**Kick-off: under-rack carrier, 600 kg**

A warehouse operator wants a fleet of low robots that drive under a storage rack, lift it and carry it to a picking station. He runs the fleet himself and pays for every repair and lost hour. A technician with hand tools must be able to change a battery or drive wheel on site. We plan 2,000 a year.

**Racks and site**
- Racks are about 1 m square and stand on four corner legs: 800 mm clear between legs both ways, underside 280 mm above the floor.
- The carrier must turn under a lifted rack while the rack keeps its heading.
- Guidance is by printed codes on the floor and under the middle of each rack.
- Indoors, with cardboard dust. Floor joints reach 5 mm, and a laden carrier may have to start against one.
- The dock's two charging contacts are 140 mm above the floor and 44 mm apart.

**Performance**
- Payload 600 kg, its centre up to 1 m above the floor and 100 mm forward or aft of the middle.
- Lift 60 mm, within 3 s.
- Travel at 2 m/s.
- 8 hours' work on a charge; the site standard is 48 V.
- Own mass at most 170 kg, for the service hoists.
- People walk in the same aisles: ISO 3691-4 applies. A stop button must take a 200 N slap, and the bumper a 500 N push.

**Cost and shop**
- Factory cost at most €7,500, bought parts included.
- We are a steel fabricator. We have no stamping press, and our boring machine reaches a welded frame from one side at a time. Castings and mouldings are bought in, and mould money is tight.

Please bring a layout, the load cases, and a verdict on each point above, including those you can't meet.

**Design reasoning**

## What the rack allows

The legs' inner corners lie 400 × √2 = 566 mm from the rack's middle. A plain box of 940 × 650 mm reaches 571 mm at its corners and would hit them as it turns. With arcs of R700 across the ends and rounded corners, the same length and width reach 498 mm, which leaves 68 mm.

The lowered top is at 253 mm, 27 mm under the rack. A lift of 60 mm therefore raises the rack's feet by 33 mm.

The lift raises 600 kg plus about 35 kg of frame, turntable and pad: 6.2 kN, or 374 J a stroke. Stopping at 1 m/s² with the load 100 mm off centre puts about 6.2 kN on one end of the lift, or 3.1 kN on each of its two links.

## Main choices

| Question | Taken | Rejected, at the brief's limits |
|---|---|---|
| Grip on uneven floors | Each drive wheel shares a rocker with a rear caster | Sprung wheels: a 5 mm step asks about 1.2 kN of push, so 2.4 kN of wheel load at a friction of 0.5. The empty carrier weighs about 1.5 kN and would be lifted off its casters |
| Lift | Crank, torque shaft and four links | Scissor: 400 mm arms rising 110 mm when folded need 6.2 × 385/110 = 22 kN. Four sliding screws at 35% efficiency take 1,070 J, or 356 W over 3 s, and need a drive to keep them in step |
| Frame | Laser-cut plates, tabbed and welded | Pressed shells need stamping tools that we can't run |

## Weight on the drive wheels

The rocker pivots 125 mm behind the drive axle. With the casters trailing, the wheels carry (314/439) × (225/350) = 46% of a central load, so grip grows with payload. Polyurethane buffers limit the swing to 2.6° each way.

With the load 100 mm forward, the front casters carry (600 × 225 + 150 × 125)/439 = 350 kg. A 5 mm joint then asks 3.4 kN × 19.4/35 = 1.9 kN, a friction of 0.75 on the wheels' 2.5 kN, and they slip. The control then sets the rack down, drives the front casters over the joint at a friction of about 0.35, and lifts the rack again.

A 750 W servo through 15:1 gives 2.39 × 15 × 0.92 = 33 N m a wheel, or 660 N at the floor for both. Starting 750 kg at 0.4 m/s² takes 300 N, plus about 150 N of rolling drag. The 100 N m peak gives 2,000 N for steps and stays within the reducer's 110 N m. Wheel loads and side loads go into the reducer's paired taper roller bearings.

## Sixty millimetres of lift in a low body

The crank turns 166.5° (2.9 rad) between points close to its dead centres, so the load hardly turns it back at either end. Peak torque is about 374/2.9 × π/2 = 202 N m. A 400 W servo through 200:1 gives 1.27 × 200 × 0.9 = 228 N m; 100:1 would give half, which is too little.

The crank's rod turns a 36 mm hexagon shaft, which carries 6.2 kN × 70 mm = 434 N m. Two bell cranks on it pull two more through tie rods, so all four links rise together. The links stay within 3° of upright, and two 20 mm posts guide the frame.

We can't bore through both sides of the frame at once. The shaft therefore runs in spherical bearings, and each rocker has a pin of its own, in a seat bored from its own side.

## Holding the rack's heading

A slewing ring carries the pad. Its bore leaves the middle open for a camera that reads the rack's code; a second one reads the floor. A 400 W servo through 15:1 and 6:1 gives 1.27 × 90 × 0.9 = 103 N m. A 600 kg rack 1 m square has an inertia of 100 kg m², so it gains 1 rad/s each second. Nothing electric turns with the pad, so no slip ring is needed.

## Materials and processes at 2,000 a year

| Pieces | Material | Process and what it asks |
|---|---|---|
| Floor, walls, ribs, reducer wall, bulkhead | S355 | Laser; tabs locate walls and ribs in the floor for welding, critical seats are bored afterwards |
| Lift frame, bell cranks, links, rods | S355 | Laser, then seats and eyes in one set-up |
| Rockers | Ductile iron | Sand cast; drafted both ways from a flat parting plane |
| Pad, wheel hubs | A356 | Sand cast, seats machined |
| Rocker pins, lift axle, guide posts | Hardened shaft steel | Ground bar, cut and faced |
| Torque shaft, crank | C45 | Hexagon bar with turned journals; turned slug |
| Pinion | 16MnCr5 | Hobbed, case-hardened, bore ground |
| Shells, faces, top covers, arches, skirts | ABS V0 | Injection moulded; 3 to 3.5 mm walls, draft |
| Cover posts, camera and rear brackets | DC01 | Laser and press brake |
| Tyres | TPU | Moulded on to the hubs |

The pad weighs about 14 kg. In iron it would weigh about 38 kg and take my 153 kg estimate past the 170 kg limit. Cost sets the rest: one shell mould serves both ends, one arch mould both sides and one skirt mould all four places.

## Bought parts and protection

Bought parts are the servos with brakes, reducers, slewing ring, casters, bearings, battery, drivers, computer, cameras and safety parts. A front caster sees about 240 kg in the worst stop and is rated at 300 kg.

One safety laser guards forward travel. From 2 m/s at 1 m/s² the carrier needs 2²/2 = 2 m, and the field reaches 2.5 m. Rubber safety edges guard both ends. A second laser at the rear would add its full price, so it isn't fitted. Slow reversing near people stays open: if the operator refuses it, the second laser must go in. A lifted rack stands (1,000 − 940)/2 = 30 mm beyond the edge and reaches a person first, so the control bars laden reversing, except to creep off a pressed front edge while reset is held, and turns the carrier to leave forwards, which costs time.

A bellows and lid cover the lift from above at every height.

## Cables that rise with the lift

The battery's main leads run along the outside of the left wall and signals mainly along the right, clear of the linkage. Five cables to the lift frame roll in a hanging loop between grooved clamps. Sheet guards keep the loop off the crank and the front link. Wheel-motor cables rise in bows that give with the rockers.

## Building and repairing it

1. Weld the frame, bore its seats and coat it.
2. Fit the lift reducer, crank and motor. Lower the pre-built torque shaft, push its housings in through the walls, then clamp the axle.
3. Slide the rockers on from the sides and add the casters.
4. Lower the lift frame with its turntable drive and slewing ring, pin its links through holes in the walls, and drop the bush housings over the posts.
5. Fit wheels, the remaining electrics and covers, then the pad, the battery and the rear face.

A wheel comes off sideways after six screws. Four screws free the rear face and two more the battery, which slides out backwards.

## Check against the brief

| Target | Verdict |
|---|---|
| 600 kg, centre 1 m up, 100 mm off | Lift motor gives 228 N m against 202 before friction in the pins. That friction, and the pad's stress, estimated at 60 to 85 MPa, to be tested |
| 60 mm within 3 s | 166.5° at 90°/s is 1.9 s, plus ramps. Laden time to be tested, since it rests on the same friction |
| Rack passage, turning, heading | Passage and turning met: 75 mm a side with the pad lengthwise, 27 mm above, 68 mm at the legs. Heading to be tested |
| Codes on floor and rack | Both cameras look along the turning axis; reading to be tested |
| Start against a 5 mm joint | To be tested; needs a friction of about 0.35 with a central load. Missed with the load 100 mm forward: 0.75. Setting the rack down needs the operator's agreement; without it, the front casters must grow or the drive wheels carry more |
| 2 m/s | Met forward when empty: 200 rpm × π × 0.2 m = 2.09 m/s. Laden, it rests on the stops to be measured on dust. Missed in reverse near people: 0.05 m/s, for want of a rear laser. Longer empty runs are planned forwards too |
| 8 hours, 48 V | Voltage met. 48 V × 30 Ah allows 180 W on average. The 24 V circuits' 6 A take 144 W and leave 36 W, yet laden travel takes 150 N × 2 m/s = 300 W: 8 hours are missed if that fills over an eighth of the time. The battery must be sized to the operator's duty cycle, then run time tested |
| Charging contacts | Met: 140 mm high, 44 mm apart |
| 170 kg | Met by estimate: about 153 kg by pieces. To be weighed |
| ISO 3691-4 | Not shown: risk assessment, performance levels and stability to be worked out, then tested |
| 200 N on a stop button | The nearer front bracket takes 244 N, acting 107 mm above its foot: about 142 MPa in 5 mm steel, and 190 MPa across the foot's screw holes, against 235 MPa for S235: met for this bracket. Panel and rear bracket to be tested |
| 500 N on the bumper | To be tested |
| Dust | Bellows fitted; to be tested |
| Battery and wheel on site | Hand tools and a jack suffice; times to be tested |
| €7,500 | Not costed, so not shown: quotes and shop hours to be added up before release. Laser-cut frame, shared moulds and a single safety laser serve it |

Weak spots, still open:
- Laden starts are held to 0.4 m/s², or a high load standing aft lifts the front casters.
- A laden stop with the load forward needs a friction of about 0.4. On dust it may slide beyond the laser's field, so before release stops are measured there, the field for each speed is set by them, and the laden speed is cut until 2.5 m is enough.
- Where only an edge guards, spot turns are also held to a closing speed of 0.05 m/s. Faster ones need fenced zones, which the operator has yet to grant, or person detection all round.
- At three times their rated torque, the lift and turntable motors could load their reducers with 686 and 51 N m, against ratings of 240 and 25 N m, so the drivers limit them to the ratings. That leaves the lift 240 − 202 = 38 N m for friction; if the test shows more, it needs a stronger reducer.

design.py (build123d, millimetres) builds the pieces and their assembly, and ends with product, the parts list, where each made piece names the folder of its shop programs. Its other words: bodies: what moves as one, the first standing still; joins: how the copies of a body hold; joints: a tree, each at 0 in the pose drawn; stops: copies that meet at the end of a range; loops: pins that close a linkage; couples: gears, screws, belts and cables; rolls: how it runs on the floor; cables: drawn only; order: each copy with the way it comes from, and how far; show: about six seconds of the product at work; along: threaded on before the wire is fixed; slings: cloth or cord fast to two bodies; carries: the load of its use; yearly: how many are made in a year; spec: the ratings, loads, sizes and flows of such a product; drives: what moves each axis; tools: tool points with their payload; unit: two parts of one bought reducer or screw. Part 1 of 5:

FILE: design.py
"""Under-rack lift carrier for 600 kg: two drive wheels on rockers, a crank-and-link lift and a turntable.

The front is toward -y. The origin is on the floor, midway between the drive wheels.
"""
import math
from functools import cache

from build123d import *


def polar(r, angle, about=(0, 0)):
    return about[0] + r * math.cos(math.radians(angle)), about[1] + r * math.sin(math.radians(angle))


def ring_of(pcd, count, start=0, about=(0, 0)):
    return [polar(pcd / 2, start + 360 * k / count, about) for k in range(count)]


def four(x, y, about=(0, 0)):
    return [(about[0] + i * x, about[1] + j * y) for j in (-1, 1) for i in (-1, 1)]


def heading(a, b):
    return math.degrees(math.atan2(b[1] - a[1], b[0] - a[0]))


def arm_angle(pivot, arm, rod, far):
    """The angle of an arm whose tip is tied by a rod to the point far."""
    reach = math.dist(pivot, far)
    return heading(pivot, far) - math.degrees(math.acos((arm**2 + reach**2 - rod**2) / (2 * arm * reach)))


def rise(run, angle):
    return run * math.tan(math.radians(angle))


# ---------------------------------------------------------------- sizes
LENGTH, WIDTH, HEIGHT, GROUND_GAP = 940, 650, 253, 25
STROKE, PAYLOAD = 60, 600
SIDES = (-1, 1)
PITCH = {3: 0.5, 4: 0.7, 5: 0.8, 6: 1, 8: 1.25, 10: 1.5, 12: 1.75, 16: 2}
CLEAR = {3: 3.4, 4: 4.5, 5: 5.5, 6: 6.6, 8: 9, 12: 13}
SUNK = {5: (10, 5.5), 8: (14, 8.5)}  # counterbores for ISO 4762 heads
LEAD_IN, FIT = 0.5, 0.04
END_PLAY, CUT_PLAY, WELD_PLAY = 0.2, 0.3, 0.5  # beside turned, sawn and welded faces

# Covers
SKIN_W, SKIN_L, SKIN_R, SKIN_CORNER = 320, 462, 695, 85  # half width, half length and radii at the shell's lower edge
SIDE_LEAN, END_LEAN, DRAFT = 3.5, 7, 1
SHELL_Z, BAND_Z, SEAM_Z, TOP_Z, SEAM = 72, 98, 200, 217, 0.4
SKIN, SHELL_WALL = 3, 3.5
STEP_Y, STEP_R = (-345, -335), 12  # where the shell's side meets the face, below and above, and its blend into the band
LEDGE_X, LEDGE_Y = 278, 447  # inner edge of the shell's ledges
BEVEL = [(SEAM_Z, 0, 0), (204, 0, 0), (213, 5, 9), (TOP_Z, 13, 21)]  # height, and how far side and end are drawn in
NOSE_W = (53, 35)
STRIP_Y, STRIP = -393, (212, 22, 2)
SCREEN_Y, SCREEN_CUT, SCREEN_BEZEL, SCREEN_SCREW_X, SCREEN_BOSS = -285, (108, 64), (134, 74, 2), 61, (6.5, 8)
WALL_SCREWS, COVER_SCREWS, COVER_PLAY = [(194, 260)], [(288, 158), (288, 248)], 1  # the pad turns clear of each screw, and the cover slides out under it
COVER_RIB_X, COVER_RIB_Y, COVER_RIB_Z, COVER_RIB_T, COVER_FOOT = 238, -345, 206, 2.2, (214, -16)
ARCH_Z, ARCH_R, ARCH_BORE, ARCH_X, ARCH_END, ARCH_SPLAY = 92, 124, 110, 323, 66, 2
ARCH_EAR = (145, 130)
SKIRT_X, SKIRT_Y, SKIRT_L, SKIRT_SCREW = 322, 228, 200, (35, 53)
SKIRT_Z = (GROUND_GAP + SHELL_Z) / 2
STOP_AT, STOP_SEAT_Y, STOP_HOLE = (-216, 143), -398, 22.3  # 22 mm panel cut-out of IEC 60947-5-1
STOP_POCKET = [(-251, 110), (-181, 110), (-181, 174), (-251, 174)]
SCAN_POCKET, SCAN_DEPTH = [(-178, 104), (253, 104), (253, 174), (179, 174), (179, 136), (-178, 136)], 28
SCAN_FAN, SCAN_FLOOR = [(-190, 104), (170, 104), (170, 136), (-190, 136)], -408
SCAN_WELL = [(-120, 104), (120, 104), (120, 136), (-120, 136)]  # as deep as the laser's axis, so that it sweeps 170 degrees
SCAN_RECESS, SCAN_RECESS_DEPTH = [(93, 107), (117, 107), (117, 133), (93, 133)], 2
KEY_POCKET, KEY_DEPTH = [(46, 139), (176, 139), (176, 174), (66, 174)], 2.5
BUTTON_X, BUTTON_Z, BUTTON_HOLE = (-139, -88, 88, 139), 156, 20.4
DISC_Z, DISC_D, DISC_Y = 171, 48, -444
LAMP_AT, LAMP_SIZE, LAMP_TILT, LAMP_Y, LAMP_SCREW = (275, 150), (19, 92), 6, -376, 35
LAMP_CORNER, LENS_WALL, LENS_PLAY = 5, 2, 0.9
LAMP_NOTCH_AT, LAMP_NOTCH = (269, -392), (17, 30, 3)  # each lamp's recess runs out in the cover's bevel
LAMP_SLOT, LAMP_BOSS = (7, 62), (5.6, 3)
FACE_SCREW, FACE_SEAT_Y = (150, 120), -404
REAR_POCKET, REAR_SEAT_Y = [(193, 132), (255, 132), (255, 190), (193, 190)], -395
REAR_STOP_AT, REAR_SCREW, REAR_HOLES = (222, 161), (246, 21), (46, 34)  # stop button and isolator stay on the frame, and look through the rear face
REAR_SCREWS = [(s * REAR_SCREW[0], REAR_STOP_AT[1] + k * REAR_SCREW[1]) for s in SIDES for k in SIDES]
GATE_LAND = 6  # half width of the level place under each face where it is fed
PORT_Z, PORT_Y, PORT_CUT, PORT_SCREW_X, CONTACT_X = 140, -440, (84, 30), 52, 22  # charging port
PORT_RIB_X, PORT_RIB_L, RIB_DRAFT = 66, 52, 0.6  # two ribs pass the charger's push to the battery's case, and keep the contacts' studs off it
RESCUE_POCKET, RESCUE_X = [(-150, 139), (-82, 139), (-82, 173), (-150, 173)], (-132, -100)  # brake release and its 24 V socket
LASER_AT, LASER_HEAD, LASER_NOTCH = (30, -399), (70, 52, 31), (78, -440, 134)  # the head's diameters and its height
LASER_CASE, LASER_SCREW = (80, 80, 64), 28  # it stands on the floor plate
EDGE_T, EDGE_TOP, EDGE_END = 22, 68, 330  # safety edge
RAIL_T, RAIL_Z, RAIL_END, RAIL_R, RAIL_CORNER, RAIL_FLAT, RAIL_SCREW_Z = 4, (27, 72), 274, 676, 62, 6, 47
RAIL_X, RAIL_Y = WIDTH / 2 - EDGE_T - RAIL_T / 2, LENGTH / 2 - EDGE_T - RAIL_T / 2
RAIL_SWEEP = heading((0, 0), (RAIL_R - RAIL_CORNER, RAIL_FLAT)) + math.degrees(
    math.acos((RAIL_X - RAIL_CORNER) / math.hypot(RAIL_R - RAIL_CORNER, RAIL_FLAT)))
RAIL_SCREWS, RAIL_LEAD = (-19, -7, 7, 19), (10, 8)  # degrees round the end arc; place and size of the hole for the edge's lead
RAIL_LUGS, RAIL_LUG_PITCH, RAIL_LUG = 8, 90, (16, 22)  # they stand on the rail, and each backs a rib in the shell's band
RAIL_LUGS_AT = [(k - (RAIL_LUGS - 1) / 2) * RAIL_LUG_PITCH for k in range(RAIL_LUGS)]  # along the rail, from its middle

# Pad
PAD_L, PAD_W, PAD_T, PAD_R, PAD_CORNER, PAD_BEVEL = 750, 600, 25, 800, 65, 4
PAD_BORE, PAD_PCD, PAD_WINDOW = 106, 188, (120, 70)
PAD_DECK, PAD_RIB, PAD_RIB_ROOT, PAD_HUB, PAD_RIBS, PAD_SEAT = 6, 8, 42, 280, 12, 3  # the ribs widen toward a solid hub: 60 MPa under a rack that bears at both ends
PAD_Z = HEIGHT - PAD_T

# Wheels and rockers
WHEEL_D, WHEEL_W, WHEEL_X, TYRE_T = 200, 50, 324, 7.5
WHEEL_AT = (0, WHEEL_D / 2)
HUB_D, HUB_RIM, HUB_WEB, HUB_BOSS, HUB_T, HUB_SEAT_X = WHEEL_D - 2 * TYRE_T, 7, 8, 100, 10, 304
# The chassis stands on the front casters and on the rockers' pivots. These lie low and near the drive wheels, which so get 47% of the laden weight.
# From rest with 600 kg, a step of 5 asks 1.2 kN of the tyres and a friction of 0.35; a step of 10 asks 1.9 kN and 0.6.
# Laden it starts at 0.4 m/s2, which keeps the front casters down with the load 100 aft and 1 m up.
PIVOT_AT, AXLE_D, AXLE_END_TAP, AXLE_WASHER = (125, 57), 30, 24, (36, 10.5, 3)
ROCKER_X, ROCKER_WEB, ROCKER_RING, ROCKER_BOSS, ROCKER_SWING = 234, 12, (134, 20), (52, 48), 2.6  # enough for a step of 10
CASTER_Y, CASTER_H, CASTER_D, CASTER_TRAIL, CASTER_PLATE, CASTER_HOLES = 332, 105, 80, 18, (62, 80, 5), (22, 31)  # the rear plates swing beside the walls' arms
CASTER_PAD, CASTER_ROOM = 12, 64
BUFFER_Y, BUFFER, BUFFER_TAP, BUFFER_TAB = -88, (20, 15), 9, (60, 60)  # one buffer lies under the rocker's nose, and one hangs over the reducer
AXLE_BUSH = (34, 16, 42, 2)  # lined flanged bush of ISO 3547: outside, length, flange and its thickness
PIVOT_END = ROCKER_X + ROCKER_BOSS[1] / 2 + AXLE_BUSH[3] + END_PLAY

# Servo motors (flange, pilot, bolt circle, shaft, its length and key, ends of case, brake and encoder) and reducers
BIG_SERVO = dict(flange=80, pilot=70, pcd=90, shaft=19, out=35, key=6, ends=(88, 122, 150))
SMALL_SERVO = dict(flange=60, pilot=50, pcd=70, shaft=14, out=30, key=5, ends=(72, 104, 128))
SERVO_FLANGE_T, SOCKET = 8, (14, 11, 20)
REDUCER_D, REDUCER_FLANGE, REDUCER_PCD, OUTPUT_PCD, SPIGOT = 100, (130, 10), 116, 70, (32, 5)
TAPER, TAPER_GAP, TAPER_SUNK = (60, 85, 17), 17, 16  # two taper roller bearings 32912 stand back to back on either side of the planets, with their load centres 45 apart
WHEEL_MOUNT_X = ROCKER_X + ROCKER_RING[1] / 2
WHEEL_REDUCER = dict(back=34, front=HUB_SEAT_X - WHEEL_MOUNT_X, servo=BIG_SERVO)
LIFT_REDUCER = dict(back=98, front=16, servo=SMALL_SERVO)
WHEEL_RATIO, LIFT_RATIO, TURN_RATIO, LIFT_TORQUE = 15, 200, 15, 228

# Welded frame
DECK, FLOOR_T = 36, 5
WALL_X, WALL_T, WALL_TABS, TAB = 190, 8, (-220, 0, 200), (40, 4)
WALL_OUT = WALL_X + WALL_T
WALL_END, WALL_ARM = CASTER_Y - 54, (386, 192)  # a wall's foot ends clear of the casters; end and top of its arm beside the battery
MOTOR_WINDOW, CABLE_WINDOW, BAY_WINDOW, ARM_WINDOW = (-45, 64, 48, 152), (-364, -322, 123, 181), (218, 268, 44, 88), (224, 326, 114, 178)  # y0, y1, z0, z1
ROUND_WINDOW, ACCESS_D = REDUCER_D + 2, 26  # the first passes the lift motor and the boring head; the others pass the pins, and take hooks to hoist the vehicle
WINDOW_R, LINER_T, LINER_LIP = 10, 1.5, 3
SLEEVE_D, SLEEVE_BORE = 42, AXLE_D - 0.03  # the rocker's pin, shafting that is sold ground to h6, is pressed through sleeve and pivot block
SLEEVE_X = (WALL_X, ROCKER_X - ROCKER_BOSS[1] / 2 - AXLE_BUSH[3] - WELD_PLAY)
BLOCK_T, BLOCK_TAIL = 20, 84  # the pivot block's tail, so high, takes the pin's 250 N m to the bulkhead
BLOCK_X = WALL_X - BLOCK_T
AXLE_CAP, AXLE_CAP_SCREW, AXLE_CAP_TAP, AXLE_SEAT, AXLE_NIP = (20, 66, 15), 24, 14, AXLE_D + 0.2, 0.3  # the lift's axle stands so far proud of its seat, and the cap clamps it; its screws take 6 N m
BULKHEAD_Y, BULKHEAD_T, BULKHEAD_TOP, BULKHEAD_WINDOW = 206, 5, 160, (102, 100, 84)  # the windows' middle, width and height
SHELF_X, SHELF_Y = (180, ROCKER_X + CASTER_PLATE[0] / 2), (-CASTER_Y - CASTER_PLATE[1] / 2, -CASTER_Y + CASTER_PLATE[1] / 2)  # a front caster's shelf laps the beam, under the wall
BEAM_Y, BEAM_T = (-356, SHELF_Y[1]), 10
MOUNT_X, MOUNT_T, MOUNT_TOP, MOUNT_CORNER, MOUNT_SADDLE, MOUNT_TABS = 28, 12, 174, (50, 24), 26, (-240, -100)
RIB_Y, RIB_T, RIB_TAB_X = (-284, -53), 8, 110  # two ribs take the drive rod's 7 kN out to the side walls, with about 70 MPa at their seams
CROSS_RIB = [(WALL_X, 80), (180, 80), (162, 48)]  # half of the front rib's top edge; beyond the bell cranks it rises to brace the walls
REDUCER_RIB_END, REDUCER_RIB_KNEE, REDUCER_RIB_PEAK = 36, 66, (18, 60)  # heights; half widths of the peak and its foot
RIB_HOLE_AT, RIB_HOLE = (-46, 56), 20
SHEET_T, SHEET_R, CLINCH_HOLE = 2.5, 2.5, 6.4  # posts and hats; the posts have self-clinching M5 nuts
POST_X, POST_Y, POST_L, POST_FLANGE = 303, 203, 138, 30
POST_SCREW, POST_FOOT_Y, DRIVER_HOLE = (COVER_SCREWS[0][0], POST_Y - COVER_SCREWS[0][1]), 25, 10
BRACKET_T, BRACKET_W, BRACKET_FOOT, BRACKET_TOP, BRACKET_SCREW = 5, 44, 26, 128, (12, 18)  # they bear a slap on the stop button
REAR_BRACKET_T, REAR_BRACKET_W, REAR_BRACKET_LEG, REAR_BRACKET_SCREW = 3, 58, 58, (50, 16)  # on the walls' arms
CAMERA_HAT = (64, 60, 56)  # inside width, height, length
HAT_FOOT, HAT_SCREW, SENSOR_SCREW, CAMERA_HOLE, PANE = 20, 11, 14, 60, (76, 2)

# Lift
LIFT_Y, LIFT_PIN_Z, LIFT_ARM, LIFT_LINK = 175, 154, 70, 94
TIE_ARM, TIE_ANGLE, DRIVE_ARM, DRIVE_ANGLE, DRIVE_ROD = 90, 100, 69.5, 68, 105  # the crank's dead centres lie 0.2 beyond the stroke
CRANK_AT, CRANK_THROW, CRANK_D, CRANK_T = (-122, 107), 30, 96, 24
TIE_ROD, AXLE_AT = 2 * LIFT_Y, (108, 90)
SHAFT_AT = (AXLE_AT[0] - TIE_ROD, AXLE_AT[1])
BELL_X, BELL_T, BELL_HUB, EYE, BIG_EYE, ROD_EYE, ROD_T, ROD_W = 138, 20, 58, 32, 40, 52, 14, 16
PIN_D, PIN_THREAD, BIG_PIN_D, BIG_PIN_THREAD, PIN_L = 16, 12, 20, 16, 16  # shoulder screws of ISO 7379
PIN_BUSH = (18, 12, 24, 1)  # ISO 3547
ROD_BEARING, SHAFT_BEARING = (20, 35, 16, 12, 29), (30, 47, 22, 18, 40.7)  # spherical plain bearings of ISO 12240: bore, outside, widths of both rings, ball
ROD_SEAT, ROD_LIP, HOUSING_BORE = ROD_BEARING[1] - 0.03, (32, 1), SHAFT_BEARING[1] - 0.05  # the outer rings are pressed in against a shoulder
HEXAGON, HEXAGON_HOLE, JOURNAL_D, SHAFT_HALF = 36, 36.1, 30, 185  # the bar is drawn as sold, so the play is in the levers; 433 N m press its flats with 100 MPa
SHAFT_WASHER = (56, 31, 4)
HOUSING_D, HOUSING_L, HOUSING_FLANGE, HOUSING_PCD, HOUSING_BORES = 58, 34, (84, 6), 72, (41, 24)  # pushed in through the wall, over the end of the shaft
BEARING_X = BELL_X + BELL_T + SHAFT_WASHER[2] + WELD_PLAY + SHAFT_BEARING[2] / 2
CRANK_X = MOUNT_X + LIFT_REDUCER["front"]
ARM_X = CRANK_X + CRANK_T - BELL_T
TIE_X, LINK_X, ROD_X = BELL_X + BELL_T + PIN_BUSH[3], BELL_X - PIN_BUSH[3], CRANK_X + CRANK_T + (PIN_L - ROD_T) / 2
ARM_LOW, ARM_HIGH = (arm_angle(SHAFT_AT, LIFT_ARM, LIFT_LINK, (-LIFT_Y, LIFT_PIN_Z + up)) for up in (0, STROKE))
CRANK_LOW, CRANK_HIGH = (arm_angle(CRANK_AT, CRANK_THROW, DRIVE_ROD, polar(DRIVE_ARM, a + DRIVE_ANGLE, SHAFT_AT)) for a in (ARM_LOW, ARM_HIGH))
CRANK_PIN, ARM_PIN = polar(CRANK_THROW, CRANK_LOW, CRANK_AT), polar(DRIVE_ARM, ARM_LOW + DRIVE_ANGLE, SHAFT_AT)
LINK_PINS, LINK_TOPS = [polar(LIFT_ARM, ARM_LOW, at) for at in (SHAFT_AT, AXLE_AT)], [(e * LIFT_Y, LIFT_PIN_Z) for e in SIDES]
TIE_PINS = [polar(TIE_ARM, ARM_LOW + TIE_ANGLE, at) for at in (SHAFT_AT, AXLE_AT)]
SWITCH_HOLES, SWITCH_GAP = [(-212, 141), (-292, 136)], 1.5  # the low and the high switch look at the bell crank's flat side
SWITCH_X, SWITCH_L = BELL_X + BELL_T + SWITCH_GAP, 50
FRAME_Z, FRAME_T = 178, 12
FRAME_EDGE = [(100, 60), (126, 90), (126, 203), (70, 203), (45, 221)]  # one quarter of the lift frame
FRAME_WINDOWS, FRAME_WINDOW_D, FRAME_EAR = [(50, 112), (45, -128), (-45, -128)], 64, (64, 24, 6)
LUG, LUG_SCREW = (44, 36, 18), 14
LUG_X = LINK_X - ROD_T - PIN_BUSH[3] - WELD_PLAY - LUG[2] / 2
GUIDE_D, GUIDE_TAP = 20, 20
FOOT_D, FOOT_H, FOOT_BORE, FOOT_RELIEF = 40, 64, GUIDE_D + FIT, (22, 6)
GUIDES = [(MOUNT_X - MOUNT_T - FOOT_D / 2, y) for y in (-195, BULKHEAD_Y - FOOT_D / 2)]  # one foot is welded to the reducer's wall, the other to the bulkhead
LINEAR_BUSH, BUSH_LIP = (28, 30), (22, 3)  # outside and length; bore and height of the lip above it
BUSH_D, BUSH_ROOM, BUSH_FLANGE, BUSH_PCD, BUSH_FLOAT = 35, 30, (55, 6), 45, 1  # the front housing is piloted; the rear one settles on its post before it is screwed down
LIFT_STOP, LIFT_STOP_BORE, STOP_WASHER_T = (28, 8), 19.5, 3  # soft rings on the posts: a dead centre that lies 1.5 too far squeezes them by a fifth
BUSH_Z = DECK + FOOT_H + LIFT_STOP[1]
GUIDE_TOP = BUSH_Z + LINEAR_BUSH[1] + BUSH_LIP[1] + STROKE + LIFT_STOP[1]

# Turntable
MODULE, RING_TEETH, PINION_TEETH, BACKLASH = 2, 108, 18, 0.16
RING_Z, RING_BORE, RING_RACE, RING_PCD, RING_PILOT, RING_H = FRAME_Z + FRAME_T, 104, 150, 124, 206, 37
TEETH_Z, TEETH_W = 195, 20
PINION_ANGLE, PINION_W, PINION_BORE, PINION_KEY = 120, 22, 16, (5, 2.3)
PINION_AT = polar(MODULE * (RING_TEETH + PINION_TEETH) / 2, PINION_ANGLE)
ANGLE_BOX, ANGLE_NECK, ANGLE_DROP, ANGLE_PILOT, ANGLE_PCD = (66, 62), 48, 32, 50, 70
HOME_R, HOME_ANGLE, HOME_TAP, HOME_HEAD = 170, 75, 14, 3.3  # the target is the head of an ISO 7380 M6
HOME_AT, HOME_Z = polar(HOME_R, HOME_ANGLE), PAD_Z - HOME_HEAD - SWITCH_GAP

# Guard and bellows: they shut the lift in at every height
GUARD_T, GUARD_SPACER, GUARD_SCREWS = 2, 30, four(88, 175)
GUARD_Z = RING_Z + GUARD_SPACER
BELLOWS, BELLOWS_FOLDS, BELLOWS_DEPTH, CLOTH = (312, 450, 30), 10, 14, 0.5  # inside width, length and corner
BELLOWS_FRAME, BELLOWS_SCREWS = (398, 490, 50), four(WALL_X + WALL_T / 2, 90)

# Electrics
BATTERY, BATTERY_Y, BATTERY_Z = (376, 184, 97), 316, 100  # 30 cells of 33 x 140 in three layers; it slides out between band and cover once the rear face is off
BATTERY_RAIL, BATTERY_EAR, BATTERY_SCREW_Z = (20, 5), (14, 3, 22), 113
BATTERY_PIN, BATTERY_PIN_X, BATTERY_PLUG_Z = (10, 24), 170, 130  # two pins find the bulkhead before the plug mates, and hold the pack's nose down
BATTERY_SOCKET, BATTERY_NOSE, BATTERY_SOCKET_SCREW = (60, 56, 12), (48, 24, 12), 38
CHARGE_PLUG = (-110, 140)
SERVICE_LOOP_Z = (72, 80)  # the rear face's leads hang in loops so low, and let it come away far enough to unplug them
DRIVER, DRIVER_AT, DRIVER_SCREW = (54, 120, 96), (240, -190), 67
COMPUTER, COMPUTER_AT, COMPUTER_SCREWS = (150, 56, 40), (-90, -340), (60, 20)
COMPUTER_PORTS = [(x, z) for z in (28, 11) for x in (-14, 4, 22, 40)]  # they face the front, with 60 of room for the plugs
CONVERTER, CONVERTER_AT, CONVERTER_SCREW = (100, 56, 32), (100, -324), 40
CONTACTOR_AT, CONTACTOR_SCREW = (-75, 332), 34  # contactor, chopper and resistor stand under the battery
CHOPPER, CHOPPER_AT, CHOPPER_SCREW = (80, 56, 36), (50, 290), 47
RESISTOR, RESISTOR_AT, RESISTOR_SCREW = (130, 40, 20), (50, 352), 72
FUSE, FUSE_AT, FUSE_SCREW = (64, 34, 26), (0, 408), 39  # behind the rear face
STRAP_AT = (100, 190)
SADDLE_Y, SADDLE_Z, SADDLE_H = (-250, -40, 96), 160, 24  # the looms run along the outside of the walls, clear of the linkage
BOW_Y = {204: 52, 211: 56, 218: 60}  # where a wheel motor's cable rises in each lane, between the window's edge and the reducer
RISER_FEET = [(208, 101), (277, 101)]  # two more saddles on each wall keep the cables from the bay off the rocker
FLOOR_CLAMP, CLAMP_H = (RIB_HOLE_AT[0] - 21, -200), 4.5  # it presses the floor camera's cable of 5 on to the floor
LOOP_Y, LOOP_X, LOOP_Z, LOOP_CLAMP_Z = -112, (112, 204), 112, (122, 170)  # the lift frame's cables roll in a loop between two clamps
LOOP_LANES = {"winding": (7, -12.5), "brake": (4, -5), "switch": (3, 0.5), "camera": (5, 6.5), "encoder": (5, 13.5)}  # each cable's diameter, and its place in a clamp
JAW, JAW_CORE, JAW_SCREW, JAW_SQUEEZE = (54, 10, 6), (36, 5, 3.5), 22, 0.5  # two grooved jaws make a clamp; shut, they are so much closer than the cable is thick
HANGER_X, HANGER_W, HANGER_FOOT, HANGER_SCREW, HANGER_END = LOOP_X[0] - JAW[2] - SHEET_T, 56, 24, (15, 16), 88  # it reaches down between the loop and the crank
LOOM_GUARD_AT, LOOM_GUARD = (134, -142), (48, 100)  # this one stands between the loop and the front link
TRAY, TRAY_Y, TRAY_SCREWS, TRAY_LIP, TRAY_NOTCH = (346, 92, 2), -337, (163, 0), 14, (72, 22, 12)
SAFETY, SAFETY_AT, SAFETY_SCREW = (45, 88, 60), (-22, -333), 28
SAFETY_PLUGS = {name: (s * 11, 14 * k - 35) for s, names in zip(SIDES, (("reset", "front stop", "contactor", "left driver", "front edge"),
                ("laser", "rear stop", "rear edge", "brake release", "right driver", "control board"))) for k, name in enumerate(names)}
BOARD_T, BOARD_CORNER, BOARD_HOLE, LAMP_HOLE, STANDOFF_H, BOARD_INSET = 1.6, 2, 3.2, 2.4, 10, 4.5
POWER_BOARD, POWER_X, CONTROL_BOARD, CONTROL_X, LAMP_BOARD = (100, 84), -108, (138, 84), 89, (12, 80)
CONTROL_NOTCH = (-25, -26)  # the inner corner of the room for the laser's head
POWER_PLUGS = {"plus": (0, 14), "minus": (0, -30), "left plus": (-38, -10), "left minus": (-30, -30), "right plus": (38, -10), "right minus": (30, -30)}
CONTROL_PLUGS = {
    "home switch": (-52, 35), "computer": (-38, 35), "supply": (-23, 35), "battery": (7, 35), "right driver": (26, 35),
    "left lamp": (-19, -35), "button 2": (-9, -35), "speaker": (10, -35), "button 3": (21, -35), "button 4": (31, -35), "right lamp": (42, -35),
    "left driver": (-63, 22), "safety": (-63, 2), "left brake": (-52, -21), "low switch": (63, 22), "high switch": (63, 8), "right brake": (63, -6), "rescue": (63, -20)}
TRAY_Z = CASTER_H
BOARD_Z = TRAY_Z + STANDOFF_H


# ---------------------------------------------------------------- shared features
BASE = (Align.CENTER, Align.CENTER, Align.MIN)
HANG = (Align.CENTER, Align.CENTER, Align.MAX)
CUT = Mode.SUBTRACT


def side(x, at, turn=0, way=1):
    """A place at x and at = (y, z) whose z runs across the vehicle, to the right or with way -1 to the left."""
    return Location(Plane((x, *at), x_dir=(0, *polar(1, turn)), z_dir=(way, 0, 0)))


def under(x, y, z):
    return Location((x, y, z), (180, 0, 0))


def facing(x, y, z):
    """A place whose z points to the front."""
    return Location((x, y, z), (90, 0, 0))


def block(x, y, z):
    """A box between two values on each axis."""
    return Solid.make_box(x[1] - x[0], y[1] - y[0], z[1] - z[0], Plane((x[0], y[0], z[0])))


def turned(*points):
    """A solid of revolution about z through (radius, z) points."""
    with BuildPart() as part:
        with BuildSketch(Plane.XZ):
            Polygon(*points, align=None)
        revolve(axis=Axis.Z)
    return part.part


def tube(outside, inside, low, high):
    return turned((inside / 2, low), (outside / 2, low), (outside / 2, high), (inside / 2, high))


def rounded(points, r):
    with BuildSketch() as sketch:
        Polygon(*points, align=None)
        fillet(sketch.vertices(), r)
    return sketch.sketch


@cache
def seat(d, low, high):
    """A through bore with a lead-in at both ends."""
    r = d / 2
    return turned((0, low), (r + LEAD_IN, low), (r, low + LEAD_IN), (r, high - LEAD_IN), (r + LEAD_IN, high), (0, high))


def drill_depth(d, length):
    return length + 3 * PITCH[d]


@cache
def tapped(d, length):
    """A blind tapped hole down from z = 0, with its deeper core hole and the drill's point."""
    core, deep = (d - PITCH[d]) / 2, drill_depth(d, length)
    return turned((0, 0), (d / 2, 0), (d / 2, -length), (core, -length), (core, -deep), (0, -deep - rise(core, 31)))


def holes(spots, d):
    """Cuts round holes in the open sketch."""
    with Locations(*spots):
        Circle(d / 2, mode=CUT)


def lever(hub, eye, length, angle=0):
    """Two round ends and the flanks that touch both."""
    flank = math.degrees(math.acos((hub - eye) / 2 / length))
    tip = polar(length, angle)
    with BuildSketch() as sketch:
        Circle(hub / 2)
        with Locations(tip):
            Circle(eye / 2)
        Polygon(polar(hub / 2, angle - flank), polar(eye / 2, angle - flank, tip), polar(eye / 2, angle + flank, tip), polar(hub / 2, angle + flank), align=None)
    return sketch.sketch


def folded(line, t, r, width):
    """Sheet of thickness t, bent along a middle line of (x, z) corners with inside radius r, and centred on y."""
    with BuildPart() as part:
        with BuildSketch(Plane.XZ):
            with BuildLine():
                FilletPolyline(*line, radius=r + t / 2)
            trace(line_width=t)
        extrude(amount=width / 2, both=True)
    return part.part


def gear(teeth):
    """Involute teeth of 20 degrees, one of them on +x."""
    pitch = MODULE * teeth / 2
    base, root, tip = pitch * math.cos(math.radians(20)), pitch - 1.25 * MODULE, pitch + MODULE
    involute = lambda r: math.tan(a := math.acos(min(base / r, 1))) - a
    half = lambda r: math.degrees((math.pi * MODULE / 2 - BACKLASH) / 2 / pitch + involute(pitch) - involute(r))
    start = max(base, root)
    with BuildSketch() as sketch:
        with BuildLine():
            for a in (360 * k / teeth for k in range(teeth)):
                for way in SIDES:
                    ThreePointArc(*[polar(r, a + way * half(r)) for r in (start, (start + tip) / 2, tip)])
                    if start > root:
                        Line(polar(root, a + way * half(start)), polar(start, a + way * half(start)))
                Line(polar(tip, a - half(tip)), polar(tip, a + half(tip)))
                Line(polar(root, a + half(start)), polar(root, a + 360 / teeth - half(start)))
        make_face()
    return sketch.sketch


def plan(half_w, half_l, end_r, corner):
    """The outline from above: straight sides, an arc across each end, round corners."""
    centre = (0, end_r - half_l)
    sweep = math.degrees(math.asin((half_w - corner) / (end_r - corner)))
    x, y = polar(end_r, sweep - 90, centre)
    start = polar(end_r - corner, sweep - 90, centre)[1]
    with BuildSketch() as sketch:
        with BuildLine():
            for s in SIDES:
                RadiusArc((-s * half_w, s * start), (-s * x, s * y), -corner)
                ThreePointArc((-s * x, s * y), (0, -s * half_l), (s * x, s * y))
                RadiusArc((s * x, s * y), (s * half_w, s * start), -corner)
                Line((s * half_w, s * start), (s * half_w, -s * start))
        make_face()
    return sketch.sketch


def lofted(sections):
    """A solid through (z, sketch) sections, with straight flanks."""
    with BuildPart() as part:
        for z, sketch in sections:
            with BuildSketch(Plane.XY.offset(z)):
                add(sketch)
        loft(ruled=True)
    return part.part


def hollowed(outside, room):
    with BuildPart() as part:
        add(outside)
        add(room, mode=CUT)
    return part.part


# ---------------------------------------------------------------- covers: each is its outside less the room within
def skin_plan(z, inset=0, side_in=0, end_in=0):
    up = z - SHELL_Z
    return plan(SKIN_W - rise(up, SIDE_LEAN) - inset - side_in, SKIN_L - rise(up, END_LEAN) - inset - end_in, SKIN_R - inset, SKIN_CORNER - inset - side_in)


@cache
def skin(inset=0):
    """The leaning body that shells and faces are cut from."""
    return lofted([(z, skin_plan(z, inset)) for z in (50, 230)])


def on_face(x, z, inset):
    """A place on the front arc, with its z square to the surface."""
    r = SKIN_R - inset
    along = math.sqrt(r**2 - x**2)
    y = SKIN_R - SKIN_L + rise(z - SHELL_Z, END_LEAN) - along
    return Location(Plane((x, y, z), x_dir=(along, x, 0), z_dir=(x, -along, rise(along, END_LEAN))))


def arch_outline(r):
    foot = r + rise(ARCH_Z, ARCH_SPLAY)
    with BuildSketch() as sketch:
        with BuildLine():
            ThreePointArc((r, ARCH_Z), (0, ARCH_Z + r), (-r, ARCH_Z))
            Polyline((-r, ARCH_Z), (-foot, 0), (foot, 0), (r, ARCH_Z))
        make_face()
    return sketch.sketch


def across(sketch):
    """A sketch in (y, z), drawn right through the vehicle."""
    with BuildPart() as part:
        with BuildSketch(Plane.YZ):
            add(sketch)
        extrude(amount=WIDTH, both=True)
    return part.part


def step_y(z):
    return STEP_Y[0] + (STEP_Y[1] - STEP_Y[0]) * (z - BAND_Z) / (SEAM_Z - BAND_Z)


def shell_side(low, inset, back):
    """The shell from the side: a tall panel behind a low band."""
    band, top = BAND_Z - inset, SEAM_Z - inset
    with BuildSketch() as sketch:
        Polygon((-LENGTH, low), (back, low), (back, top), (step_y(top) + inset, top), (step_y(band) + inset, band), (-LENGTH, band), align=None)
        fillet(sketch.vertices().sort_by_distance((STEP_Y[0], BAND_Z))[0], STEP_R + inset)
    return across(sketch.sketch)


@cache
def shell_outside():
    with BuildPart() as part:
        add(skin())
        add(shell_side(SHELL_Z, 0, -ARCH_END), mode=Mode.INTERSECT)
        add(lofted([(z, plan(LEDGE_X + rise(z - BAND_Z, DRAFT), LEDGE_Y, SKIN_R, 30)) for z in (50, 230)]), mode=CUT)
        with Locations(*[(s * x, -y, SEAM_Z) for s in SIDES for x, y in COVER_SCREWS]):
            Hole((5 + COVER_PLAY) / 2, 2 * SKIN)
    return part.part


@cache
def shell_room():
    with BuildPart() as arch:
        add(skin(-1))
        add(across(arch_outline(ARCH_R + SEAM)), mode=Mode.INTERSECT)
    with BuildPart() as part:
        add(skin(SHELL_WALL))
        add(arch.part)
        add(shell_side(SHELL_Z - 10, SKIN, 10 - ARCH_END), mode=Mode.INTERSECT)
        with BuildSketch(Plane.XY.offset(BAND_Z - SKIN)):
            for line in lug_lines():
                with Locations(Location(line @ 0.5, heading(tuple(line @ 0), tuple(line @ 1))) * Pos(0, RAIL_T / 2 + COVER_PLAY)):
                    Rectangle(COVER_RIB_T, EDGE_T, align=(Align.CENTER, Align.MIN))
        extrude(amount=SHELL_Z - BAND_Z, taper=RIB_DRAFT, mode=CUT)
    return part.part


def make_shell():
    return hollowed(shell_outside(), shell_room())


def pocket(sketch, floor, grow=0, mouth=-SKIN_L):
    """A drafted recess in a face, from a sketch in (x, z). Its floor is flat at y = floor, or follows the skin at a depth of floor."""
    with BuildPart() as part:
        with BuildSketch(Plane((0, mouth, 0), x_dir=(1, 0, 0), z_dir=(0, 1, 0))):
            add(sketch.mirror(Plane.XZ))
            if grow:
                offset(amount=grow)
        extrude(amount=(floor + grow if floor < 0 else STEP_Y[0] - 15) - mouth, taper=DRAFT)
        if floor > 0:
            add(skin(floor + grow), mode=CUT)
    return part.part


def spot(at, d):
    with BuildSketch() as sketch:
        with Locations(at):
            Circle(d / 2)
    return sketch.sketch


def flipped(points):
    return [(-x, z) for x, z in reversed(points)]


def lamp_place(way):
    """The floor of a lamp's recess; its y runs up the bar."""
    return facing(way * LAMP_AT[0], LAMP_Y, LAMP_AT[1]) * Rot(0, 0, way * LAMP_TILT)


def lamp_outline(way):
    with BuildSketch() as sketch:
        with Locations(Location((way * LAMP_AT[0], LAMP_AT[1]), way * LAMP_TILT)):
            RectangleRounded(*LAMP_SIZE, LAMP_CORNER)
    return sketch.sketch


def face_pockets(front, grow):
    if front:
        shapes = [(rounded(STOP_POCKET, 5), STOP_SEAT_Y), *[(spot((s * FACE_SCREW[0], FACE_SCREW[1]), 16), FACE_SEAT_Y) for s in SIDES]]
        shapes += [(rounded(SCAN_POCKET, 6), SCAN_DEPTH), (rounded(SCAN_FAN, 6), SCAN_FLOOR), (spot((0, DISC_Z), DISC_D), DISC_Y)]
        shapes += [(rounded(SCAN_WELL, 6), LASER_AT[1]), (rounded(SCAN_RECESS, 4), LASER_AT[1] + SCAN_RECESS_DEPTH)]
        shapes += [(rounded(points, 4), KEY_DEPTH) for points in (KEY_POCKET, flipped(KEY_POCKET))]
    else:  # stop button, isolator, charging port and brake release
        port = [(-72, PORT_Z - 30), (72, PORT_Z - 30), (72, PORT_Z + 30), (-72, PORT_Z + 30)]
        shapes = [(rounded(points, 5), REAR_SEAT_Y) for points in (REAR_POCKET, flipped(REAR_POCKET))] + [(rounded(port, 8), PORT_Y), (rounded(RESCUE_POCKET, 4), KEY_DEPTH)]
    lamps = [pocket(lamp_outline(s), LAMP_Y, grow, LAMP_Y - 34) for s in SIDES if front]
    return [pocket(sketch, floor, grow) for sketch, floor in shapes] + lamps


def face_side(front_y=-LENGTH):
    """The face from the side; its upper and lower edges have half a degree of draft."""
    low, high, lean = BAND_Z + SEAM / 2, SEAM_Z - SEAM / 2, rise(STEP_Y[0] - front_y, 0.55)
    with BuildSketch() as sketch:
        Polygon((front_y, low + lean), (step_y(low) - SEAM, low), (step_y(high) - SEAM, high), (front_y, high - lean), align=None)
        fillet(sketch.vertices().sort_by_distance((STEP_Y[0], BAND_Z))[0], STEP_R - SEAM)
    return across(sketch.sketch)


@cache
def face_outside(front):
    with BuildPart() as part:
        add(face_side())
        add(block((-GATE_LAND, GATE_LAND), (-LENGTH, PORT_Y), (BAND_Z + SEAM / 2, BAND_Z + SKIN)))
        add(skin(), mode=Mode.INTERSECT)
        for shape in face_pockets(front, 0):
            add(shape, mode=CUT)
        if front:
            with Locations(*[lamp_place(s) * Pos(0, k * LAMP_SCREW) for s in SIDES for k in SIDES]):
                Cone(LAMP_BOSS[0] / 2, LAMP_BOSS[0] / 2 - 0.2, LAMP_BOSS[1], align=BASE)
        with BuildSketch(Plane.XZ):
            if front:
                with Locations(STOP_AT):
                    Circle(STOP_HOLE / 2)
                with Locations(*[(s * FACE_SCREW[0], FACE_SCREW[1]) for s in SIDES]):
                    Circle(CLEAR[5] / 2)
                with Locations(*[(x, BUTTON_Z) for x in BUTTON_X]):
                    Circle(BUTTON_HOLE / 2)
                with Locations((0, DISC_Z), *ring_of(14, 6, 0, (0, DISC_Z)), *ring_of(28, 12, 0, (0, DISC_Z))):
                    Circle(1.25)  # sound holes
                for s in SIDES:
                    with Locations(Location((s * LAMP_AT[0], LAMP_AT[1]), s * LAMP_TILT)):
                        RectangleRounded(*LAMP_SLOT, 1)  # the lamp board shines through from behind
                        with Locations((0, -LAMP_SCREW), (0, LAMP_SCREW)):
                            Circle(0.85)
            else:
                for s, d in zip(SIDES, REAR_HOLES):
                    with Locations((s * REAR_STOP_AT[0], REAR_STOP_AT[1])):
                        Circle(d / 2)
                with Locations(*[(x, BUTTON_Z) for x in RESCUE_X]):
                    Circle(BUTTON_HOLE / 2)
                with Locations((0, PORT_Z)):
                    RectangleRounded(*PORT_CUT, 3)
                with Locations(*REAR_SCREWS, *[(s * PORT_SCREW_X, PORT_Z) for s in SIDES]):
                    Circle(CLEAR[5] / 2)
        extrude(amount=LENGTH, mode=CUT)
    return part.part


@cache
def face_room(front):
    with BuildPart() as part:
        add(skin(SKIN))
        add(block((-WIDTH, WIDTH), (-LENGTH, STEP_Y[1] + 15), (0, HEIGHT)), mode=Mode.INTERSECT)
        for shape in face_pockets(front, SKIN):
            add(shape, mode=CUT)
        if front:  # the laser's head stands in this notch
            with BuildSketch(Plane.XZ.offset(-STEP_Y[0])):
                with Locations((LASER_AT[0], LASER_NOTCH[2] + 1)):
                    RectangleRounded(LASER_NOTCH[0], 50, 5, align=(Align.CENTER, Align.MAX))
            extrude(amount=STEP_Y[0] - LASER_NOTCH[1], taper=DRAFT)
        else:
            with BuildSketch(Plane.XZ.offset(-PORT_Y - SKIN)):
                with Locations(*[(s * PORT_RIB_X, PORT_Z) for s in SIDES]):
                    Rectangle(COVER_RIB_T, PORT_RIB_L)
            extrude(amount=PORT_Y + SKIN + BATTERY_Y + BATTERY[1] / 2 + COVER_PLAY, taper=RIB_DRAFT, mode=CUT)
    return part.part


def make_front_face():
    return hollowed(face_outside(True), face_room(True))


def make_rear_face():
    return hollowed(face_outside(False), face_room(False))


@cache
def lens_body(way, wall):
    """Stands on the floor of its recess, and 1 proud of the face."""
    inset = LENS_PLAY + wall
    with BuildPart() as part:
        with BuildSketch(Plane.XY.offset(-wall)):
            RectangleRounded(LAMP_SIZE[0] - 2 * inset, LAMP_SIZE[1] - 2 * inset, LAMP_CORNER - inset)
        extrude(amount=40, taper=0.6)
        add(lamp_place(way).inverse() * skin(wall - 1), mode=Mode.INTERSECT)
    return part.part


def make_left_lens():
    return hollowed(lens_body(-1, 0), lens_body(-1, LENS_WALL))


def make_right_lens():
    return hollowed(lens_body(1, 0), lens_body(1, LENS_WALL))


def round_bellows(grow):
    """The bellows' inner outline, moved outward."""
    with BuildSketch() as sketch:
        RectangleRounded(BELLOWS[0] + 2 * grow, BELLOWS[1] + 2 * grow, BELLOWS[2] + grow)
    return sketch.sketch


def cover_body(wall, rows):
    """The top with its bevel and nose, less the notches for the wheel arches."""
    with BuildPart() as nose:
        with BuildSketch(Plane.XZ.offset(-STRIP_Y + 20 - wall)):
            Trapezoid(2 * (NOSE_W[0] - wall), TOP_Z - SEAM_Z - 1.5 - wall, heading((NOSE_W[1], 0), (NOSE_W[0], TOP_Z - SEAM_Z)), align=(Align.CENTER, Align.MIN))
        extrude(amount=60)
    with BuildPart() as clipped:
        add(Pos(0, 0, SEAM_Z + 1) * nose.part)
        add(skin(wall + 0.6), mode=Mode.INTERSECT)
    with BuildPart() as part:
        add(lofted(rows))
        add(clipped.part)
        with BuildSketch(Plane.XY.offset(TOP_Z + 1)):
            with Locations(*[(s * ARCH_X, 0) for s in SIDES]):
                RectangleRounded(2 * (ARCH_X - POST_X + 2 + wall), 2 * (ARCH_END + wall), 4 + wall)
        extrude(amount=-30, taper=DRAFT, mode=CUT)
    return part.part


def cover_wells(front, grow):
    """Recesses for the cover's screws, and at the front over the lamps."""
    floor, (wide, long, corner) = SEAM_Z + SKIN - grow, LAMP_NOTCH
    wells = [Pos(s * x, -y, floor) * Cone(6 + grow, 6.5 + grow, 20, align=BASE, mode=Mode.PRIVATE) for s in SIDES for x, y in WALL_SCREWS + COVER_SCREWS]
    with BuildPart() as notches:
        with BuildSketch(Plane.XY.offset(TOP_Z + 1)):
            with Locations(*[(s * LAMP_NOTCH_AT[0], LAMP_NOTCH_AT[1]) for s in SIDES]):
                RectangleRounded(wide + 2 * grow, long + 2 * grow, corner + grow)
        extrude(amount=floor - TOP_Z - 1, taper=DRAFT)
    return wells + list(notches.solids()) * front


@cache
def cover_outside(front):
    wells = cover_wells(front, 0)
    with BuildPart() as part:
        add(cover_body(0, [(z, skin_plan(z, 0, x, y)) for z, x, y in BEVEL]))
        add(block((-WIDTH, WIDTH), (-SEAM / 2, LENGTH), (0, HEIGHT)), mode=CUT)
        add(wells, mode=CUT)
        with BuildSketch():
            add(round_bellows(BELLOWS_DEPTH + 3))
            for d, spots in ((4, WALL_SCREWS), (5, COVER_SCREWS)):
                with Locations(*[(s * x, -y) for s in SIDES for x, y in spots]):
                    Circle((d + COVER_PLAY) / 2)
            if front:
                with Locations((0, SCREEN_Y)):
                    RectangleRounded(*SCREEN_CUT, 3)
                with Locations(*[(s * SCREEN_SCREW_X, SCREEN_Y) for s in SIDES]):
                    Circle(1.15)
        extrude(amount=HEIGHT, mode=CUT)
        if front:
            with BuildSketch(Plane.XY.offset(TOP_Z - STRIP[2])):
                with Locations((0, STRIP_Y)):
                    RectangleRounded(STRIP[0] + 0.6, STRIP[1] + 0.6, 5.3)
            extrude(amount=10, mode=CUT)
    return part.part


@cache
def cover_room(front):
    rows = [(SEAM_Z - 8, skin_plan(SEAM_Z - 8, SKIN)), (203, skin_plan(203, SKIN)), (211, skin_plan(211, SKIN, 4.5, 8.5)), (TOP_Z - SKIN, skin_plan(TOP_Z - SKIN, SKIN, 11, 19))]
    wells = cover_wells(front, SKIN)
    with BuildPart() as part:
        add(cover_body(SKIN, rows))
        add(block((-WIDTH, WIDTH), (10, LENGTH), (0, HEIGHT)), mode=CUT)
        with BuildSketch(Plane.YZ):  # room for the tyres
            with Locations(WHEEL_AT):
                Circle(ARCH_BORE)
            with Locations((0, SEAM_Z - 8)):
                Rectangle(2 * ARCH_BORE, 30, align=(Align.CENTER, Align.MIN), mode=Mode.INTERSECT)
            with Locations((10, 0)):
                Rectangle(ARCH_BORE, LENGTH, align=(Align.MIN, Align.CENTER), mode=CUT)
        extrude(amount=POST_X + 1, both=True)
        add(wells, mode=CUT)
        ribs = [((s * COVER_RIB_X, -250), (COVER_RIB_T, 440), COVER_RIB_Z) for s in SIDES] + [((0, COVER_RIB_Y), (WIDTH, COVER_RIB_T), COVER_RIB_Z)]
        for at, size, low in ribs + [((s * COVER_FOOT[0], COVER_FOOT[1]), (COVER_RIB_T, 22), SEAM_Z) for s in SIDES]:
            with BuildSketch(Plane.XY.offset(TOP_Z)):
                with Locations(at):
                    Rectangle(*size)
            extrude(amount=low - TOP_Z, taper=DRAFT, mode=CUT)
        if front:
            with BuildSketch(Plane.XY.offset(TOP_Z - STRIP[2] - SKIN)):
                with Locations((0, STRIP_Y)):
                    RectangleRounded(STRIP[0] + 2 * SKIN, STRIP[1] + 2 * SKIN, 8)
            extrude(amount=10, mode=CUT)
            with Locations(*[(s * SCREEN_SCREW_X, SCREEN_Y, TOP_Z) for s in SIDES]):
                Cone(SCREEN_BOSS[0] / 2, SCREEN_BOSS[0] / 2 + 0.2, SCREEN_BOSS[1], align=HANG, mode=CUT)
    return part.part


def make_front_cover():
    return hollowed(cover_outside(True), cover_room(True))


def make_rear_cover():
    return hollowed(cover_outside(False), cover_room(False))


def make_antenna_window():
    with BuildPart() as part:
        with BuildSketch():
            RectangleRounded(*STRIP[:2], 5)
        extrude(amount=STRIP[2])
    return part.part


def make_camera_pane():
    """Keeps dust and fingers out of a camera's hole"""
    with BuildPart() as part:
        Cylinder(PANE[0] / 2, PANE[1], align=BASE)
    return part.part


def arch_body(wall):
    """Lies flat, with the vehicle's height along y; it stands on the cover posts at z = 0."""
    with BuildPart() as part:
        with BuildSketch(Plane.XY.offset(-wall)):
            add(arch_outline(ARCH_R - wall))
        extrude(amount=ARCH_X - POST_X, taper=DRAFT)
    return part.part


@cache
def arch_outside():
    with BuildPart() as part:
        add(arch_body(0))
        chamfer(part.faces().sort_by(Axis.Z)[-1].edges(), 1.5)
        with BuildSketch():  # ears
            with Locations((0, ARCH_EAR[1])):
                SlotCenterToCenter(2 * ARCH_EAR[0], 18)
            holes([(s * ARCH_EAR[0], ARCH_EAR[1]) for s in SIDES], CLEAR[5])
        extrude(amount=SKIN)
        with BuildSketch():
            with Locations(WHEEL_AT):
                Circle(ARCH_BORE)
                Rectangle(2 * ARCH_BORE, WHEEL_D, align=(Align.CENTER, Align.MAX))
        extrude(amount=ARCH_X, mode=CUT)
        with BuildSketch(Plane.YZ):
            Polygon((-5, -5), (GROUND_GAP - rise(5, DRAFT), -5), (GROUND_GAP + rise(30, DRAFT), 30), (-5, 30), align=None)
        extrude(amount=WIDTH, both=True, mode=CUT)
    return part.part


def make_wheel_arch():
    return hollowed(arch_outside(), arch_body(SKIN))

def skirt_body(wall):
    """Lies flat, about its middle; it stands on the cover post at z = 0."""
    deep = SKIRT_X - POST_X
    with BuildPart() as part:
        with BuildSketch(Plane.XY.offset(-wall)):
            RectangleRounded(SKIRT_L - 2 * wall, SHELL_Z - GROUND_GAP - 2 * wall, 4.5 - wall)
        extrude(amount=deep, taper=DRAFT)
        chamfer(part.faces().sort_by(Axis.Z)[-1].edges(), 1.2 if not wall else 0.6)
        with Locations(*[(s * SKIRT_SCREW[0], SKIRT_SCREW[1] - SKIRT_Z, SKIN - wall) for s in SIDES]):
            Cone(5.5 + wall, 6 + wall, deep + 1, align=BASE, mode=CUT)
            if not wall:
                Hole(CLEAR[5] / 2)
    return part.part


def make_skirt():
    return hollowed(skirt_body(0), skirt_body(SKIN))


def rail_line(out, end):
    """The bumper's line round the front, moved outward by out; it starts and stops at y = -end."""
    centre = (0, RAIL_R - RAIL_Y)
    a = polar(RAIL_R + out, -RAIL_SWEEP, centre)
    b = polar(RAIL_FLAT, 90 - RAIL_SWEEP, a)
    c = polar(RAIL_CORNER + out, 0, polar(RAIL_CORNER + out, 180 - RAIL_SWEEP, b))
    left = lambda p: (-p[0], p[1])
    with BuildLine() as line:
        Line((c[0], -end), c)
        RadiusArc(c, b, RAIL_CORNER + out)
        Line(b, a)
        ThreePointArc(a, (0, -RAIL_Y - out), left(a))
        Line(left(a), left(b))
        RadiusArc(left(b), left(c), RAIL_CORNER + out)
        Line(left(c), (-c[0], -end))
    return line.wire()


def on_rail(angle, out):
    """A place on the end arc whose z points inward."""
    return Location(Plane((*polar(RAIL_R + out, angle - 90, (0, RAIL_R - RAIL_Y)), RAIL_SCREW_Z), z_dir=(*polar(1, angle + 90), 0)))


@cache
def lug_lines():
    """The stretches of the rail's middle line that carry a lug."""
    line = rail_line(0, RAIL_END)
    return [Edge.make_three_point_arc(*[line @ (0.5 + (at + k * RAIL_LUG[0] / 2) / line.length) for k in (-1, 0, 1)]) for at in RAIL_LUGS_AT]


def make_safety_edge():
    """A rubber switch edge on its tapped carrier, bought bent to shape."""
    low, high, rib = GROUND_GAP, EDGE_TOP, (EDGE_TOP - GROUND_GAP) / 3
    grooves = [point for z in (low + rib, high - rib) for point in ((EDGE_T, z - 2.5), (EDGE_T - 2.5, z), (EDGE_T, z + 2.5))]
    with BuildPart() as part:
        with BuildSketch(Plane((RAIL_X + RAIL_T / 2, -EDGE_END, 0), x_dir=(1, 0, 0), z_dir=(0, -1, 0))):
            Polygon((0, low), (EDGE_T - 4, low), (EDGE_T, low + 4), *grooves, (EDGE_T, high - 7), (EDGE_T - 7, high), (0, high), align=None)
        sweep(path=rail_line(RAIL_T / 2, EDGE_END))
        with Locations(*[on_rail(a, RAIL_T / 2 - 1) for a in RAIL_SCREWS]):
            Hole(2.5, 12)
    return part.part


def pad_outside():
    """The pad as cast, about its underside."""
    at = lambda inset: plan(PAD_W / 2 - inset, PAD_L / 2 - inset, PAD_R - inset, PAD_CORNER - inset)
    edge = PAD_T - PAD_BEVEL
    return lofted([(0, at(rise(edge, 3))), (edge, at(0)), (PAD_T, at(PAD_BEVEL))])


@cache
def pad_casting():
    with BuildSketch() as bays:  # between the ribs
        add(plan(PAD_W / 2 - PAD_RIB, PAD_L / 2 - PAD_RIB, PAD_R - PAD_RIB, PAD_CORNER - PAD_RIB))
        Circle(PAD_HUB / 2, mode=CUT)
        with PolarLocations(0, PAD_RIBS, 180 / PAD_RIBS):
            flank = [(0, PAD_RIB_ROOT / 2), (PAD_HUB / 2 - 5, PAD_RIB_ROOT / 2), (PAD_L / 2 + 40, PAD_RIB / 2)]
            Polygon(*[(x, -y) for x, y in flank], *reversed(flank), align=None, mode=CUT)
        land = [(rise(-y, 180 / PAD_RIBS), y) for y in (SCREEN_Y + k * (PAD_WINDOW[1] / 2 + PAD_RIB) for k in SIDES)]  # round the window, from rib to rib
        Polygon(*land, *flipped(land), align=None, mode=CUT)
        fillet([v for v in bays.vertices() if abs(v.X) < PAD_W / 2 - PAD_RIB - 1 or abs(v.Y) < 200], 3.5)
    with BuildPart() as part:
        add(pad_outside())
        for bay in bays.faces():
            extrude(bay, amount=PAD_T - PAD_DECK, taper=2, mode=CUT)
        fillet(part.edges().filter_by_position(Axis.Z, PAD_T - PAD_DECK - 0.1, PAD_T - PAD_DECK + 0.1), 2.5)
        with BuildSketch():
            with Locations((0, SCREEN_Y)):
                RectangleRounded(PAD_WINDOW[0] + 1.6, PAD_WINDOW[1] + 1.6, 6)
        extrude(amount=PAD_T, taper=2, mode=CUT)
    return part.part


def make_pad():
    with BuildPart() as part:
        add(pad_casting())
        add(seat(PAD_BORE, PAD_SEAT, PAD_T), mode=CUT)
        add(turned((0, 0), (RING_PILOT / 2 + LEAD_IN, 0), (RING_PILOT / 2, LEAD_IN), (RING_PILOT / 2, PAD_SEAT), (0, PAD_SEAT)), mode=CUT)
        with Locations(*[(x, y, PAD_T) for x, y in ring_of(PAD_PCD, 8)]):
            CounterBoreHole(CLEAR[8] / 2, SUNK[8][0] / 2, SUNK[8][1])
        with Locations(under(*HOME_AT, 0)):
            add(tapped(6, HOME_TAP), mode=CUT)
    return part.part


def hub_profile():
    """(radius, z) round the wheel's section; z = 0 is the face that bears on the reducer."""
    outer, inner, r, boss = WHEEL_X - HUB_SEAT_X, WHEEL_X - WHEEL_W - HUB_SEAT_X, HUB_D / 2, HUB_BOSS / 2
    web = outer - 4 - HUB_WEB
    return [(0, 0), (boss, 0), (boss + 5, web - 1.5), (boss + 8, web), (r - HUB_RIM - 6, web), (r - HUB_RIM - 2, web - 4), (r - HUB_RIM, inner), (r, inner), (r, outer), (r - 10, outer),
            (r - 14, outer - 4), (boss + 4, outer - 4), (boss - 2, HUB_T + 2), (boss - 5, HUB_T + 2), (boss - 5, HUB_T), (0, HUB_T)]


def make_wheel_hub():
    with BuildPart() as part:
        add(turned(*hub_profile()))
        add(seat(SPIGOT[0], 0, HUB_T), mode=CUT)
        with PolarLocations(OUTPUT_PCD / 2, 6):
            Hole(CLEAR[8] / 2)
    return part.part


def tyre_profile():
    outer = WHEEL_X - HUB_SEAT_X
    inner, r = outer - WHEEL_W, WHEEL_D / 2
    return [(HUB_D / 2, inner), (r - 3, inner), (r - 0.5, inner + 2.5), (r, inner + WHEEL_W / 2), (r - 0.5, outer - 2.5), (r - 3, outer), (HUB_D / 2, outer)]


def make_tyre():
    return turned(*tyre_profile())
